**Product**
Straight internal circlip pliers: a one-handed tool that fits and removes retaining rings in bores.

**Who needs it**
Fitters and mechanics who service gearboxes, bearings and pumps. They work with oily hands, often holding the housing in the other hand.

**What it must fit**
- DIN 472 rings for bores of 19 to 60 mm: 1 to 2 mm thick, with eyes 2.0 to 2.5 mm across.
- Tips to DIN 5256 form C, with 1.8 mm pins.
- Eye spacing: about 22 mm on a free 60 mm ring, down to 3 mm on a small ring squeezed shut.

**Loads and use**
- The stiffest rings push back with 240 N on each pin.
- That ring must close with no more than 180 N of hand force at mid-grip.
- A full 400 N squeeze at mid-grip on the empty tool must leave no damage.
- An oily ring must stay on the tips at any opening.
- The tool reopens by itself in any position. Closing it empty takes at most 5 N at mid-grip.
- The palm must bear a full squeeze without hard edges.
- It must survive a 1.2 m drop onto a workshop floor.
- Environment: oil, grease and damp.

**Size and mass**
- At least 30 mm of slim nose ahead of the head, to reach past parts in front of the ring.
- Length: 200 mm at most.
- Width over the open handles: 120 mm at most, for one hand.
- Mass: 175 g at most.

**Business**
- 20,000 a year.
- A middle-priced tool: cost matters, but it must feel sound.
- We are a hand-tool maker. Tooling must pay back on this one model.
- We can grind single pieces, but not assembled tools.

The designer's answer:

**What the rings ask of the tool**

The hard case is a stiff ring 2 mm thick. It may lie against a bearing, so only the end of the pin enters the eye. I put the 240 N at 1 mm from the pin's end. The second case is 400 N on the handles with nothing in the jaws. The third is the return: the handles must open against their own weight.

**Lever and opening**

Squeezing must close the tips, so the arms cross at the pivot. The pins end 50 mm ahead of it, which leaves about 36 mm of slim nose in front of the jaw blocks. The handles end 127.5 mm behind it.

The ring force acts 49.1 mm from the pivot and the hand about 80 mm from it. The stiffest ring therefore takes 240 × 49.1 / 80 = 147 N. Using the full 200 mm of length would put mid-grip near 91 mm and bring this down to 130 N. That adds steel and about 9 mm of open width for a gain nobody asked for.

Shut, the pin centres stand 2.2 mm apart. An opening of 24° takes them to 23 mm, just past the eyes of a free 60 mm ring.

**Keeping an oily ring on the pins**

Each arm swings 12° from shut to open. Pins parallel when shut would splay by 12° when open, and an oily ring would slide off: at a friction coefficient of 0.1 the limit is 5.7°. I lean the pins 7° inward, which leaves 5° of splay at full opening.

**A pin that cannot grow**

The standard fixes the pin at 1.8 mm. It is straight for about 2.3 mm, enough for the thickest ring, then thickens towards the cone. The highest bending stress is where it has grown to 2.08 mm: 240 N × 2.5 mm / 0.88 mm³ = 680 MPa. A plain 1.8 mm pin over the whole 4.5 mm would reach about 1,450 MPa at its root.

Separate pins could be replaced when bent, but a 1.8 mm hole in the 3 mm end of the cone leaves a wall of 0.6 mm. So pin, cone, jaw and handle core are one piece of 42CrMo4, hardened to about 48 HRC, where it yields near 1,400 MPa. The cone grows from 3 to 7.3 mm over 32 mm, which keeps its stress under 450 MPa.

**The joint**

A box joint, with one arm passing through the other, guides well. In a 9 mm head it leaves three layers of 3 mm, and one arm must be opened and closed again round the other. I choose a half lap: two layers of 4.5 mm with flat running faces and 16 mm discs.

A shouldered rivet of C10C holds it. The upper arm turns on a 5.96 mm journal in a 6 mm bore, under a sunk head. The 4.5 mm tail is flared into the lower arm. With a stiff ring the journal carries 147 + 240 = 387 N over 2.3 mm of bore, or 28 MPa.

**Stops that spare the noses**

Without a stop, a hard squeeze would press nose on nose. Two lands on the shoulders, 13.5 to 17 mm behind the pivot, meet first and leave 0.4 mm between the jaws. At 400 N they carry 400 × 80 / 15.25 = 2.1 kN, and the rivet 1.7 kN. The hardest-worked part of the handle core, about 26 mm behind the pivot, sees 400 N × 54 mm on 6.2 × 8.4 mm: 400 MPa, somewhat more with its rounded edges.

Opening ends when a heel on the lower arm's lap meets the upper arm's shoulder.

**Opening by itself**

A handle of roughly 60 g, centred about 60 mm out, needs 35 N mm to lift. Leaf springs between the handles give only about 0.6 N at 22.7 mm when open, or 14 N mm, so they cannot do it alone. A coil of 0.5 mm wire, 4 mm across with 14 active turns, sits between two blind pockets 14.5 mm behind the pivot. It is 21.5 mm long free and 16 mm fitted. At 1.04 N/mm it gives 5.7 N and 83 N mm when open. Shut, it is 9.6 mm long, clear of its solid 8 mm.

I keep a pair of leaves as well, 0.3 mm thick. Together the springs give 97 N mm open and about 240 N mm shut, which is 3 N at mid-grip.

**Handles that fill the hand but stay light**

The hand wants a section of about 13 by 15 mm. Two such handles in solid steel, 100 mm long, would weigh about 300 g. A slim steel tang inside a moulded grip keeps the stiffness where it is needed.

The sleeve is a polyester elastomer of 40 Shore D, which stands up to oil. A cushion of 60 Shore A covers its outer side, where the palm presses.

The tang is one tapering arc of 169 mm radius, so the sleeve can swing off its mould core and onto the tang. The sleeve's opening is 0.35 mm tighter on every side, and three barbs on each face of the tang hold it.

**Making 20,000 a year**

- **Arms:** drop forged, machined, hardened, then ground on lap, bore, faces and pin. Both start as the same forging, which saves a die. Forging asks for draft on the tang; the quench asks for 0.5 mm radii in the joint's corners.
- **Rivet:** cold headed with a hollow tail, then ground in one plunge, which sets the play.
- **Leaves:** stamped and bent from hard 301 stainless strip, with bends of 2 mm radius or more.
- **Grips:** moulded in two shots. One shape serves both handles, turned over, so one set of tooling is enough.

There are ten pieces of seven kinds. None is a catalogue part; the coil is wound to drawing.

**Order of assembly**

1. Set the coil in the lower arm's pocket and hold it down with a blade.
2. Lay the upper arm across and draw the blade.
3. Insert the rivet from above and flare its tail. Oil the joint.
4. Push a leaf into the groove of each finished grip.
5. Warm the grips and swing them onto the tangs.

**Check against the brief**

- **Pins and ring range:** met; 1.8 mm pins, 2.2 to 23 mm between centres against 3 to 22 mm. The tips' other DIN 5256 C sizes are still to be checked.
- **240 N ring force:** met; 680 MPa in the pin, against a yield near 1,400 MPa. I estimate 850 MPa in the corner where it meets the cone, still to be tested.
- **Hand force:** met; 150 N with the springs, against 180 N.
- **400 N on the empty tool:** met in the arm, at about 400 of 1,400 MPa. Not shown for the rivet: its tail sees 107 MPa shear, and soft C10C yields near 115 MPa in shear. Its strength as headed must be specified.
- **Oily ring:** not shown; the 0.7° in hand assumes a friction of 0.1, and below 0.087 the ring slides. To be tested with real oils; if it slips, the pins must lean further in.
- **Reopening and closing effort:** met; 97 against 35 N mm, and 3 N against 5 N.
- **Comfort, drop, oil and damp:** to be tested. A fall onto a pin must first be worked out: 175 g brings 2.1 J. The joint is oiled; blackening of the arms' unground steel isn't in the model yet.
- **Nose:** met; 36 mm against 30 mm.
- **Length:** met; 178 mm against 200 mm.
- **Open width:** met; 105 mm against 120 mm.
- **Mass:** to be weighed; I expect 145 to 175 g.
- **Cost:** not costed, nor is the tooling's payback at 20,000 a year; both must be worked out.

Weak spots:
- Nothing protects the pins once a ring's lugs have butted. A 400 N squeeze then puts 650 N or more on each, enough to bend them slightly. The standard's 1.8 mm leaves little room for more. At 680 × 650 / 240 = 1,840 MPa they are past yield, and a pin bent again and again can snap and let the ring fly at the fitter's face. Before release the tool must get a warning to wear eye protection and to scrap it once a pin is bent. The model still lacks this warning. The hazard itself stays open: a stop that ends the squeeze as the lugs butt has to be designed.
- The leaves add two pieces for about a seventh of the opening torque.
- The coil is slender and relies on its pockets, which leave it 0.5 mm of side play.
- The arms' faces are ground singly, so a slight step may show at the joint.
- The land that seals off the second shot is under 0.6 mm wide beside the grip's diamonds, and the thick parts of the grip may show sink; both must be settled with the toolmaker before the mould is cut.

design.py (build123d, millimetres) builds the pieces and their assembly, and ends with product, the parts list, where each made piece names the folder of its shop programs. Its other words: bodies: what moves as one, the first standing still; joins: how the copies of a body hold; joints: a tree, each at 0 in the pose drawn; flexible: thin and springy; stops: copies that meet at the end of a range; followers: pushed along until they touch; springs: their two ends; order: each copy with the way it comes from, and how far; show: about six seconds of the product at work; set: formed after fitting; limbs: a latch, tab or flap that bends as part of its piece; yearly: how many are made in a year; spec: the ratings, loads, sizes and flows of such a product; turn: leaves its place by turning.

FILE: design.py
from functools import cache
from math import cos, radians, sin, tan

from build123d import *


# Arms, grips and leaves share the frame of the shut tool: pivot on z, jaw toward -x -y, handle toward +x +y.
OPENING = 24  # set a little wide, so that the pins reach the eyes of a free 60 mm ring
RING_FORCE, RING_T = 240, 2  # the stiffest rings, 52 x 2 to 60 x 2: newtons on each pin that shrink them to their bores, and thickness
GRIP_FORCE = 400  # newtons: a hand's full squeeze against the stop

# Head: a half lap. Its edges are drawn sharp and broken by tumbling
HEAD_T, HEAD_FRONT, HEAD_REAR = 9, -15, 20
FLANK_R = 9.6  # both flanks are crowned about the tool's long axis
DISC_R, DISC_GAP = 8, 0.15
JAW_Y, SHOULDER_X, SHOULDER_Y = 0.2, 10, 0.3
STOP_FROM, STOP_TO = 13.5, 17  # closing ends where these lands of the shoulders meet, which spares lap and noses
LAP_ANGLE = 62
HEEL_ANGLE = 180 - LAP_ANGLE - OPENING  # opening ends where the lower lap's heel meets the upper shoulder
CORNER_R = 0.5  # square corners in the joint would crack in the quench

# Nose: a cone that steps down to the pin
CONE_END_X, CONE_LEAN = -45, 5
CONE_D, CONE_END_D, CONE_L, STEP_L = 7.3, 3, 32, 1
TIP_L, NECK_D, NECK_R, PIN_R = 5, 2.5, 3, 0.3
PIN_D, PIN_L = 1.8, 2.5  # the taper ends in the straight pin of DIN 5256 C, for the 2 and 2.5 mm eyes of DIN 472 rings
PIN_LEAN = 7  # set inward, so that an oily ring stays on at any opening

# Pivot: a shouldered rivet, a journal for the upper arm; its hollow tail flares in the lower one at too low a force to swell the journal
RIVET_HEAD_D, DIMPLE_D, DIMPLE_DEPTH = 8.2, 2.4, 0.8
RIVET_D, TAIL_D, SET_HEAD_D, COUNTERBORE = 6, 4.5, 6.3, 1.9
HOLLOW_D, HOLLOW_L, FLARE = 2.8, 1.8, 0.6
RIVET_PLAY, END_PLAY, HEAD_PLAY, LEAD_IN, UNDER_HEAD = 0.04, 0.05, 0.2, 0.3, 0.2

# Coil spring, preloaded between two pockets
COIL_X, COIL_D, COIL_WIRE = 14.5, 4, 0.5
COIL_FITTED, COIL_FREE, COIL_TURNS = 16, 21.5, 14
POCKET_D, POCKET_L, DRILL_POINT = 5, 6, 0.3

# Leaf springs: each sits in a groove of its sleeve, bends over the tang at its knee, and presses lip against lip
LEAF_T, LEAF_W = 0.3, 4
LEAF_X, LIP_L, LIP_R = 22.7, 1.2, 2
KNEE_AT, ROOT_SPAN, BOW_R, LEAF_PRELOAD, LEAF_SWING = 109, 4, 6, 5, 11.5
TOOTH_L, TOOTH_H, TOOTH_CREST, TOOTH_PITCH, PILOT_D = 2, 0.6, 0.4, 6, 1.5
RELIEF = [(STOP_TO, 0), (18, 1.3), (45, 9.3)]  # room for the leaves between the shut arms

# Tang: one tapering arc, so that the sleeve swings off its core and onto the tang about the arc's centre
TANG_CENTRE, TANG_R, TANG_FROM, TANG_TO, TANG_STEPS = (100, -150), 169, 111.5, 84, 11
TANG_W, TANG_T, TANG_TAPER, GRIP_SWING = 6.1, 8.4, 0.8, 38
BARB_AT, BARB_SPAN, BARBS = 104, 7, 3
BARB_L, BARB_W, BARB_H, BARB_ROOT, BARB_CREST = 6, 3, 0.5, 0.4, 0.5

# Tang and grip: a row is (inner x, y, outer x, y, height), a shape the control polygon of half a section
TANG_SHAPE = [(0, 0), (0.09, 0.9), (0.05, 1.05), (0.05, 1), (0.95, 1), (0.95, 1.05), (0.91, 0.9), (1, 0)]  # forging draft
SHOULDER_ROWS = [(18, -2, 8, 11.5, 11.5), (20, -1, 13.5, 9, TANG_T), (24, 0.9, 21, 8.5, TANG_T), (31, 4.2, 28.5, 11, TANG_T)]
END_ROW = (124, 17.5, 124.5, 20.5, 5)
GRIP_T = 15
GRIP_SHAPE = [(0, 0), (0, 0.9), (0.04, 1.15), (0.12, 1.05), (0.78, 1.05), (1, 0.62), (1, 0)]
GRIP_ROWS = [
    (19, 1, 8, 12, 13.5), (25, 0.5, 14, 12.5, 14), (30, 0.5, 20, 12, 14), (38, 1.5, 32, 15, 14.5),
    (54, 7.5, 50, 21, GRIP_T), (76, 16, 73, 29.5, GRIP_T), (92, 17.5, 92, 31, GRIP_T), (106, 16, 108, 30.5, GRIP_T),
    (115, 14, 117, 29, GRIP_T), (121.5, 13, 123.5, 27, GRIP_T), (125.5, 15, 127, 24, 10), (127.5, 18, 127.5, 21, 3.5),
]
MOUTH, MOUTH_R = [(11, 13), (17, 4.5), (26, -0.5)], 1.5
WALL_X, WALL_GAP, WALL_ANGLE = 23.5, 6.5, 30
NOTCH, NOTCH_W = [(COIL_X, 4), (COIL_X, -11), (32.5, 0), (32.5, 1.4)], 4.4
SLEEVE_STRETCH = 0.35  # the sleeve is so much tighter than the tang on each side

# Cushion: a soft second shot where the hand presses
CUSHION_EDGE = [(11, 13), (15, 10.5), (21, 10), (36, 13.5), (47, 17.5), (60, 23), (74, 27), (96, 28.5), (109, 26.5), (130, 20.5)]
BED_DRAFT, KEY_W, KEY_H, KEY_SPANS = 2, 6.5, 0.7, [(0.07, 0.36), (0.6, 0.93)]

# Sides of the sleeve: a sunk field of diamonds on each, and a label panel on one
RECESS = 0.35
FIELD = [(46.5, 13), (48, 10), (52, 9.5), (60, 12), (76, 17.5), (91, 19.5), (105, 18.5), (113.5, 17), (117, 18), (117.5, 22),
         (113, 25), (106, 26.5), (95, 28), (74, 26.5), (60, 22.5), (50, 18)]  # a plain land shuts off the second shot
FIELD_LINE, FIELD_ROWS = [(46, 12), (60, 17.5), (75, 22), (90, 24), (105, 23), (119, 20)], 6
DIAMOND_L, DIAMOND_W, DIAMOND_FILL = 2.2, 1.6, 0.9
DIAMOND_H, DIAMOND_ROOT, DIAMOND_DRAFT = 0.3, 0.1, 30
PANEL_AT, PANEL_ANGLE, PANEL_L, PANEL_W, PANEL_RIM = (40.5, 9), 18, 26, 5.2, 1


def polar(length, angle):
    return Vector(length, 0).rotate(Axis.Z, angle)


def bow(angle, out=0):
    """A point so far outside the tang's inner edge."""
    return polar(TANG_R + out, angle) + TANG_CENTRE


def bow_row(share):
    angle, taper = TANG_FROM + share * (TANG_TO - TANG_FROM), share * TANG_TAPER
    inner, outer = bow(angle), bow(angle, TANG_W - taper)
    return inner.X, inner.Y, outer.X, outer.Y, TANG_T - taper


TANG_ROWS = [*SHOULDER_ROWS, *[bow_row(k / TANG_STEPS) for k in range(TANG_STEPS + 1)], END_ROW]
CONE_END = Vector(CONE_END_X, -JAW_Y) - polar(CONE_END_D / 2, 90 - CONE_LEAN)
NOSE = Plane(CONE_END + polar(CONE_L, -CONE_LEAN), x_dir=(0, 0, 1), z_dir=polar(-1, -CONE_LEAN))
TIP = Plane(CONE_END, x_dir=(0, 0, 1), z_dir=polar(-1, -PIN_LEAN))
RING_AT = TIP.offset(TIP_L - RING_T / 2).origin  # a ring that lies against a bearing takes only the pin's end
JOURNAL_R, RIVET_SEAT = (RIVET_D - RIVET_PLAY) / 2, HEAD_T / 2 - COUNTERBORE + END_PLAY
POCKET_LEAN = OPENING / 4  # the pockets are in line at half stroke
COIL_END = Vector(COIL_X, COIL_FITTED / 2).rotate(Axis.Z, -OPENING / 2)
COIL_SINK = DRILL_POINT * (POCKET_D - COIL_D) - COIL_D / 2 * sin(radians(POCKET_LEAN))  # the coil's rim sits in the drill's cone
POCKET = Plane(COIL_END, z_dir=polar(-1, 90 - POCKET_LEAN)).offset(COIL_SINK)
LEAF_TIP = Vector(LEAF_X, LEAF_T / 2).rotate(Axis.Z, -OPENING / 2)
LEAF_KNEE, LEAF_END = bow(KNEE_AT, -LEAF_T / 2), bow(KNEE_AT - ROOT_SPAN, -LEAF_T / 2)
ROOT = Plane((LEAF_KNEE + LEAF_END) / 2, x_dir=LEAF_END - LEAF_KNEE, z_dir=polar(1, KNEE_AT - ROOT_SPAN / 2))


def lofted(rows, shape, inset=0):
    """A smooth body along the rows, whose corners are rounded off; inset shrinks it all round."""
    for _ in range(2):
        cuts = [[p + (q - p) * t for p, q in zip(a, b)] for a, b in zip(rows, rows[1:]) for t in (0.25, 0.75)]
        rows = [rows[0], *cuts[1:-1], rows[-1]]
    sections = []
    for x0, y0, x1, y1, height in rows:
        inward = Vector(x1 - x0, y1 - y0).normalized() * inset
        inner, outer, up = Vector(x0, y0) + inward, Vector(x1, y1) - inward, Vector(0, 0, height / 2 - inset)
        halves = [[inner + (outer - inner) * u + up * side * v for u, v in shape[::side]] for side in (1, -1)]
        sections.append(Wire([Edge.make_bezier(*half) for half in halves]))
    return Solid.make_loft(sections)


def blocks(jaw_angle=LAP_ANGLE):
    """Jaw block and shoulder, seen along the pivot."""
    x0, y0, x1, y1, _ = SHOULDER_ROWS[0]
    rear = [(x0 + (x1 - x0) * (y - y0) / (y1 - y0), y) for y in (0, FLANK_R)]
    slant = lambda angle, *ys: [(y / tan(radians(angle)), y) for y in ys]
    with BuildSketch() as plan:
        Polygon((HEAD_FRONT, -JAW_Y), (HEAD_FRONT, -FLANK_R), *slant(jaw_angle, -FLANK_R, -JAW_Y), align=None)
        Polygon((STOP_FROM, 0), *rear, *slant(LAP_ANGLE, FLANK_R, SHOULDER_Y), (SHOULDER_X, SHOULDER_Y), align=None)
    return plan.sketch


def lap_outline(heel):
    with BuildSketch() as plan:
        add(blocks(HEEL_ANGLE if heel else LAP_ANGLE))
        Circle(DISC_R)
        corners = plan.vertices().filter_by(lambda v: abs(Vector(v).length - DISC_R) < 0.01).sort_by(Axis.Y)
        fillet(corners[1:] if heel else corners, CORNER_R)
        if heel:  # a relief keeps the stop face flat to its root
            with Locations(polar(-DISC_R, HEEL_ANGLE) + polar(CORNER_R, HEEL_ANGLE - 90)):
                Circle(CORNER_R, mode=Mode.SUBTRACT)
    return plan.sketch


def turned(half, base):
    """The round body on a plane whose half section has x along the axis and y as its radius."""
    with BuildPart() as part:
        with BuildSketch(Plane(base.origin, base.z_dir, base.y_dir)):
            add(half)
        revolve(axis=Axis(base.origin, base.z_dir))
    return part.part


def cone_profile():
    with BuildSketch() as half:
        Polygon((0, 0), (CONE_L + STEP_L, 0), (CONE_L + STEP_L, PIN_D / 2), (CONE_L, CONE_END_D / 2), (0, CONE_D / 2), align=None)
    return half.sketch


def tip_profile():
    with BuildSketch() as half:
        Polygon((0, 0), (TIP_L, 0), (TIP_L, PIN_D / 2), (TIP_L - PIN_L, PIN_D / 2), (0, NECK_D / 2), align=None)
        for x, radius in ((TIP_L, PIN_R), (TIP_L - PIN_L, NECK_R)):
            fillet(half.vertices().sort_by_distance((x, PIN_D / 2))[0], radius)
    return half.sketch


def tang():
    """As forged: the sleeve rides up the barbs on both faces, and their steep fronts keep it on."""
    with BuildPart() as barb:
        with BuildSketch(Plane.XY.offset(TANG_T / 2 - BARB_ROOT)):
            Rectangle(BARB_W, BARB_L)
        with BuildSketch(Plane((0, BARB_L / 2 - BARB_CREST, TANG_T / 2 + BARB_H))):
            Rectangle(BARB_W - BARB_CREST, BARB_CREST)
        loft()
    with BuildPart() as part:
        with Locations(TANG_CENTRE), PolarLocations(TANG_R + TANG_W / 2, BARBS, BARB_AT, BARB_SPAN, endpoint=True):
            add(barb.part)
        mirror(about=Plane.XY)
        add(lofted(TANG_ROWS, TANG_SHAPE))
    return part.part


def arm(heel):
    with BuildPart() as part:
        add(tang())
        with BuildSketch():
            Polygon((0, 0), (0, -FLANK_R), (RELIEF[-1][0], -FLANK_R), *RELIEF[::-1], align=None)
        extrude(amount=HEAD_T, both=True, mode=Mode.SUBTRACT)
        extrude(lap_outline(heel), HEAD_T / 2)
        with BuildSketch():  # the blocks stand round the other arm's disc
            add(lap_outline(heel=False))
            Circle(DISC_R + DISC_GAP, mode=Mode.SUBTRACT)
        extrude(amount=-HEAD_T / 2)
        with BuildSketch(Plane.YZ.offset(HEAD_FRONT)):  # flat faces and crowned flanks
            Circle(2 * FLANK_R)
            with BuildSketch(mode=Mode.SUBTRACT):
                Rectangle(4 * FLANK_R, HEAD_T)
                Circle(FLANK_R, mode=Mode.INTERSECT)
        extrude(amount=HEAD_REAR - HEAD_FRONT, mode=Mode.SUBTRACT)
        split(bisect_by=NOSE, keep=Keep.BOTTOM)
        add(turned(cone_profile(), NOSE))
        add(turned(tip_profile(), TIP))
        with Locations(POCKET):  # drilled for the coil
            Cylinder(POCKET_D / 2, POCKET_L, align=(Align.CENTER, Align.CENTER, Align.MIN), mode=Mode.SUBTRACT)
            Cone(0, POCKET_D / 2, DRILL_POINT * POCKET_D, align=(Align.CENTER, Align.CENTER, Align.MAX), mode=Mode.SUBTRACT)
    return part.part


def make_upper_arm():
    with BuildPart() as part:
        add(arm(heel=False))
        with Locations((0, 0, HEAD_T / 2)):
            CounterBoreHole(RIVET_D / 2, RIVET_HEAD_D / 2, COUNTERBORE)
        with Locations((0, 0, HEAD_T / 2 - COUNTERBORE)):
            CounterSinkHole(RIVET_D / 2, RIVET_D / 2 + LEAD_IN, counter_sink_angle=90)
    return part.part


def make_lower_arm():
    with BuildPart() as part:
        add(arm(heel=True))
        with Locations((0, 0, HEAD_T / 2)):
            CounterSinkHole(TAIL_D / 2, SET_HEAD_D / 2, counter_sink_angle=90)
    return part.part


def rivet_head():
    """Half the section of the dimpled head, as (radius, z)."""
    rim, top = (RIVET_HEAD_D - HEAD_PLAY) / 2, HEAD_T / 2
    return [(JOURNAL_R + UNDER_HEAD, RIVET_SEAT), (rim, RIVET_SEAT), (rim, top), (DIMPLE_D / 2, top), (0, top - DIMPLE_DEPTH)]


def make_rivet():
    end, hollow = -HEAD_T / 2, HOLLOW_D / 2
    set_end = [(0, end + HOLLOW_L), (hollow, end + HOLLOW_L), (hollow, end + FLARE), (hollow + FLARE, end),
               (SET_HEAD_D / 2, end), (TAIL_D / 2, end + (SET_HEAD_D - TAIL_D) / 2)]
    with BuildPart() as part:
        with BuildSketch(Plane.XZ):
            Polygon(*set_end, (TAIL_D / 2, 0), (JOURNAL_R, 0), (JOURNAL_R, RIVET_SEAT - UNDER_HEAD), *rivet_head(), align=None)
        revolve(axis=Axis.Z)
    return part.part


def make_coil_spring():  # the envelope of the coils at their fitted length
    with BuildPart() as part:
        with BuildSketch():
            Circle(COIL_D / 2)
            Circle(COIL_D / 2 - COIL_WIRE, mode=Mode.SUBTRACT)
        extrude(amount=COIL_FITTED)
    return part.part


def leaf_line():
    """The middle of the strip, from its root to its lip."""
    with BuildLine() as line:
        FilletPolyline(LEAF_END, LEAF_KNEE, LEAF_TIP, LEAF_TIP - polar(LIP_L, -OPENING / 2), radius=[BOW_R, LIP_R])
    return line.wire()


def leaf_teeth():
    """Two barbs along one edge of the root: they slide into the sleeve's groove and bite into its sides."""
    tooth = [(0, 0), (0, TOOTH_H), (TOOTH_CREST, TOOTH_H), (TOOTH_L, 0)]
    return [(x + (k * TOOTH_PITCH - TOOTH_L) / 2, y + LEAF_W / 2) for k in (-1, 1) for x, y in tooth]


def make_leaf_spring():
    with BuildPart() as part:
        with BuildSketch(Plane(LEAF_END, ROOT.y_dir, ROOT.x_dir)):
            Rectangle(LEAF_W, LEAF_T)
        sweep(path=leaf_line())
        with BuildSketch(ROOT):
            Polygon(*[(x, -y) for x, y in leaf_teeth()], *leaf_teeth()[::-1], align=None)
        extrude(amount=LEAF_T / 2, both=True)
        with Locations(ROOT):  # the die's pilot hole
            Hole(PILOT_D / 2)
    return part.part


@cache
def grip_body():
    """Sleeve and cushion together, with the slanted, rounded mouth."""
    with BuildPart() as part:
        add(lofted(GRIP_ROWS, GRIP_SHAPE))
        with BuildSketch():
            with BuildLine():
                ThreePointArc(MOUTH)
                Polyline(MOUTH[0], (0, MOUTH[0][1]), (0, MOUTH[2][1]), MOUTH[2])
            make_face()
        extrude(amount=GRIP_T, both=True, mode=Mode.SUBTRACT)
        fillet(part.faces().filter_by(GeomType.CYLINDER).edges(), MOUTH_R)
    return part.part


@cache
def cushion_room():
    """All that lies outside the drafted bed on which the cushion is moulded."""
    first, last, far = CUSHION_EDGE[0], CUSHION_EDGE[-1], 3 * GRIP_T
    with BuildPart() as part:
        with BuildSketch():
            with BuildLine():
                bed = Spline(CUSHION_EDGE)
                Polyline(first, (first[0], far), (last[0], far), last)
            make_face()
        extrude(amount=GRIP_T, dir=(0, -sin(radians(BED_DRAFT)), cos(radians(BED_DRAFT))))
        mirror(about=Plane.XY)
        for key in [bed.trim(*span) for span in KEY_SPANS]:  # ribs on the sleeve roof the tang and key the cushion
            with BuildSketch(Plane(key @ 0, (0, 0, 1), key % 0)):
                Ellipse(KEY_W / 2, KEY_H)
            sweep(path=key, mode=Mode.SUBTRACT)
    return part.part


@cache
def tang_room():
    """The sleeve's opening. The leaf's notch runs on as a groove, whose end stops the root and pinches it against the tang."""
    groove = [bow(KNEE_AT, -2 * LEAF_T), *[bow(KNEE_AT - ROOT_SPAN, out) for out in (SLEEVE_STRETCH - LEAF_T, TANG_W / 2)]]
    with BuildPart() as part:
        add(lofted(TANG_ROWS, TANG_SHAPE, SLEEVE_STRETCH))
        with BuildSketch():
            Polygon(*NOTCH, *groove, align=None)
        extrude(amount=NOTCH_W / 2, both=True)
        with Locations(Location((WALL_X, 0), WALL_ANGLE)):  # the inner wall starts square
            Box(WALL_GAP, WALL_GAP, WALL_GAP, align=(Align.MAX, Align.CENTER, Align.CENTER))
    return part.part


def field(panel):
    """What is sunk into one side of the sleeve."""
    with BuildSketch() as plan:
        with BuildLine():
            Spline(FIELD, periodic=True)
        make_face()
        if panel:
            with Locations(PANEL_AT):
                SlotOverall(PANEL_L + 2 * PANEL_RIM, PANEL_W + 2 * PANEL_RIM, rotation=PANEL_ANGLE, mode=Mode.SUBTRACT)
                SlotOverall(PANEL_L, PANEL_W, rotation=PANEL_ANGLE)
    return plan.sketch


def diamond():
    x, y = DIAMOND_FILL * DIAMOND_L / 2, DIAMOND_FILL * DIAMOND_W / 2
    with BuildPart() as part:
        with BuildSketch(Plane.XY.offset(-DIAMOND_ROOT)):
            Polygon((x, 0), (0, y), (-x, 0), (0, -y))
        extrude(amount=DIAMOND_ROOT + DIAMOND_H, taper=DIAMOND_DRAFT)
    return part.part


def diamond_places(floor, side):
    """Staggered rows that follow the grip's bow, standing square on the floor of the field."""
    line = Edge.make_spline([Vector(point) for point in FIELD_LINE])
    outline = field(panel=side > 0).faces().sort_by(SortBy.AREA)[-1]
    count = round(2 * line.length / DIAMOND_L)
    for i in range(count):
        middle, along = line @ (i / count), line % (i / count)
        for j in range(i % 2 - FIELD_ROWS, FIELD_ROWS + 1, 2):
            spot = middle + along.rotate(Axis.Z, 90) * j * DIAMOND_W / 2
            if outline.is_inside(spot):
                point, normal = floor.find_intersection_points(Axis(spot + (0, 0, side * GRIP_T), (0, 0, -side)))[0]
                yield Plane(point, along - normal * along.dot(normal), normal)


def make_sleeve():
    floor, stud = lofted(GRIP_ROWS, GRIP_SHAPE, RECESS), diamond()
    with BuildPart() as recesses:
        for side in (1, -1):
            extrude(field(panel=side > 0), GRIP_T, dir=(0, 0, side))
        add(floor, mode=Mode.SUBTRACT)
    with BuildPart() as part:
        add(grip_body())
        for room in (cushion_room(), tang_room(), recesses.part):
            add(room, mode=Mode.SUBTRACT)
        with Locations(*diamond_places(floor, 1), *diamond_places(floor, -1)):
            add(stud)
    return part.part


def make_cushion():
    with BuildPart() as part:
        add(grip_body())
        add(cushion_room(), mode=Mode.INTERSECT)
    return part.part


MID = GRIP_T / 2
LOWER = Location((0, 0, MID), (180, 0, OPENING / 2))
UPPER = Location((0, 0, MID), (0, 0, OPENING / 2))

if __name__ == "__main__":
    leaf, sleeve, cushion = make_leaf_spring(), make_sleeve(), make_cushion()
    assembly = Compound(children=[
        LOWER * make_lower_arm(),  # Lower arm-1
        UPPER * make_upper_arm(),  # Upper arm-1
        Location((0, 0, MID)) * make_rivet(),  # Rivet-1
        Location((COIL_X, COIL_FITTED / 2, MID), (90, 0, 0)) * make_coil_spring(),  # Coil spring-1
        LOWER * leaf,  # Leaf spring-1
        UPPER * leaf,  # Leaf spring-2
        LOWER * sleeve,  # Sleeve-1
        UPPER * sleeve,  # Sleeve-2
        LOWER * cushion,  # Cushion-1
        UPPER * cushion,  # Cushion-2
    ])

product = {
    "name": "Straight internal circlip pliers",
    "yearly": 20000,
    "pieces": {
        "Lower arm": {"folder": "lower_arm", "material": "alloy steel 42CrMo4", "finish": "ground steel"},
        "Upper arm": {"folder": "upper_arm", "material": "alloy steel 42CrMo4", "finish": "ground steel"},
        "Rivet": {"folder": "rivet", "material": "cold-heading steel C10C", "finish": "ground steel", "set": True},
        "Coil spring": {"folder": "coil_spring", "material": "spring steel", "finish": "blackened steel"},
        "Leaf spring": {"folder": "leaf_spring", "material": "stainless spring steel 301", "finish": "stainless steel", "flexible": True},
        "Sleeve": {"folder": "sleeve", "material": "TPE", "finish": "#b4b4b8 plastic"},  # polyester elastomer of 40 Shore D
        "Cushion": {"folder": "cushion", "material": "TPE", "finish": "#1e2544 plastic"},  # a grade of 60 Shore A that bonds to the sleeve
    },
    "bodies": {"lower": ["Lower arm-1", "Rivet-1", "Leaf spring-1", "Sleeve-1", "Cushion-1"],
               "upper": ["Upper arm-1", "Leaf spring-2", "Sleeve-2", "Cushion-2"]},
    "joins": [["Rivet-1", "Lower arm-1", "stake"], ["Sleeve-1", "Lower arm-1", "press"], ["Sleeve-2", "Upper arm-1", "press"],
              ["Leaf spring-1", "Sleeve-1", "snap"], ["Leaf spring-2", "Sleeve-2", "snap"],
              ["Cushion-1", "Sleeve-1", "overmould"], ["Cushion-2", "Sleeve-2", "overmould"]],
    "joints": [{"name": "pivot", "type": "hinge", "on": "lower", "moves": "upper", "at": [0, 0, MID], "axis": [0, 0, -1], "range": [0, OPENING]}],
    "stops": [{"joint": "pivot", "at": at, "between": ["Upper arm-1", "Lower arm-1"]} for at in (0, OPENING)],

    "springs": [{"copy": "Coil spring-1", "from": ["lower", [COIL_X, -COIL_FITTED / 2, MID]], "to": ["upper", [COIL_X, COIL_FITTED / 2, MID]]}],
    "limbs": [{"name": f"leaf {n}", "of": f"Leaf spring-{n}", "box": [[0, -FLANK_R, -LEAF_W], [LEAF_KNEE.X, FLANK_R, LEAF_W]],
               "at": (place * Pos(LEAF_KNEE)).position, "axis": -place.z_axis.direction, "range": [0, LEAF_SWING]}
              for n, place in ((1, LOWER), (2, UPPER))],
    "followers": [{"joint": "leaf 1", "between": ["leaf 1", "leaf 2"], "toward": -1},
                  {"joint": "leaf 2", "between": ["leaf 2", "leaf 1"], "toward": -1}],
    "order": [
        {"put": ["Lower arm-1"]},
        {"put": ["Coil spring-1"], "from": [0, 1, 0], "travel": 20},  # a blade holds it down in its pocket until the upper arm lies on
        *[{"put": [copy], "from": [0, 0, 1], "travel": 20} for copy in ("Upper arm-1", "Rivet-1")],
        *[step for n, place in ((1, LOWER), (2, UPPER)) for step in (
            {"group": f"grip {n}", "steps": [
                {"put": [f"Sleeve-{n}"]},
                {"put": [f"Cushion-{n}"], "from": place.y_axis.direction, "travel": 20},  # moulded onto its sleeve
                {"put": [f"Leaf spring-{n}"], "from": -(place * ROOT.location).x_axis.direction, "travel": 50}]},
            # A press swings the warm grip along the tang's arc
            {"put": [f"@grip {n}"], "from": (place * ROOT.location).x_axis.direction, "travel": 20,
             "turn": {"at": (place * Pos(TANG_CENTRE)).position, "axis": -place.z_axis.direction, "angle": GRIP_SWING}})],
    ],
    "spec": {"use": "hand tool, held", "drop_mm": 1200, "grams": 175,
             "work": [{"drive": "pivot", "by": "hand", "out": "pivot", "travel": OPENING, "newtons": round(RING_FORCE * RING_AT.length)}],  # N mm
             "loads": [{"on": copy, "newtons": RING_FORCE, "at": (place * Pos(RING_AT)).position, "way": -place.y_axis.direction}
                       for copy, place in (("Lower arm-1", LOWER), ("Upper arm-1", UPPER))] + [{"joint": "pivot", "newtons": GRIP_FORCE}]},
    "show": [{"move": {"pivot": angle}, "seconds": seconds} for angle, seconds in ((6, 1), (OPENING, 1.5), (0, 1.5), (OPENING, 1), (0, 1))],
}
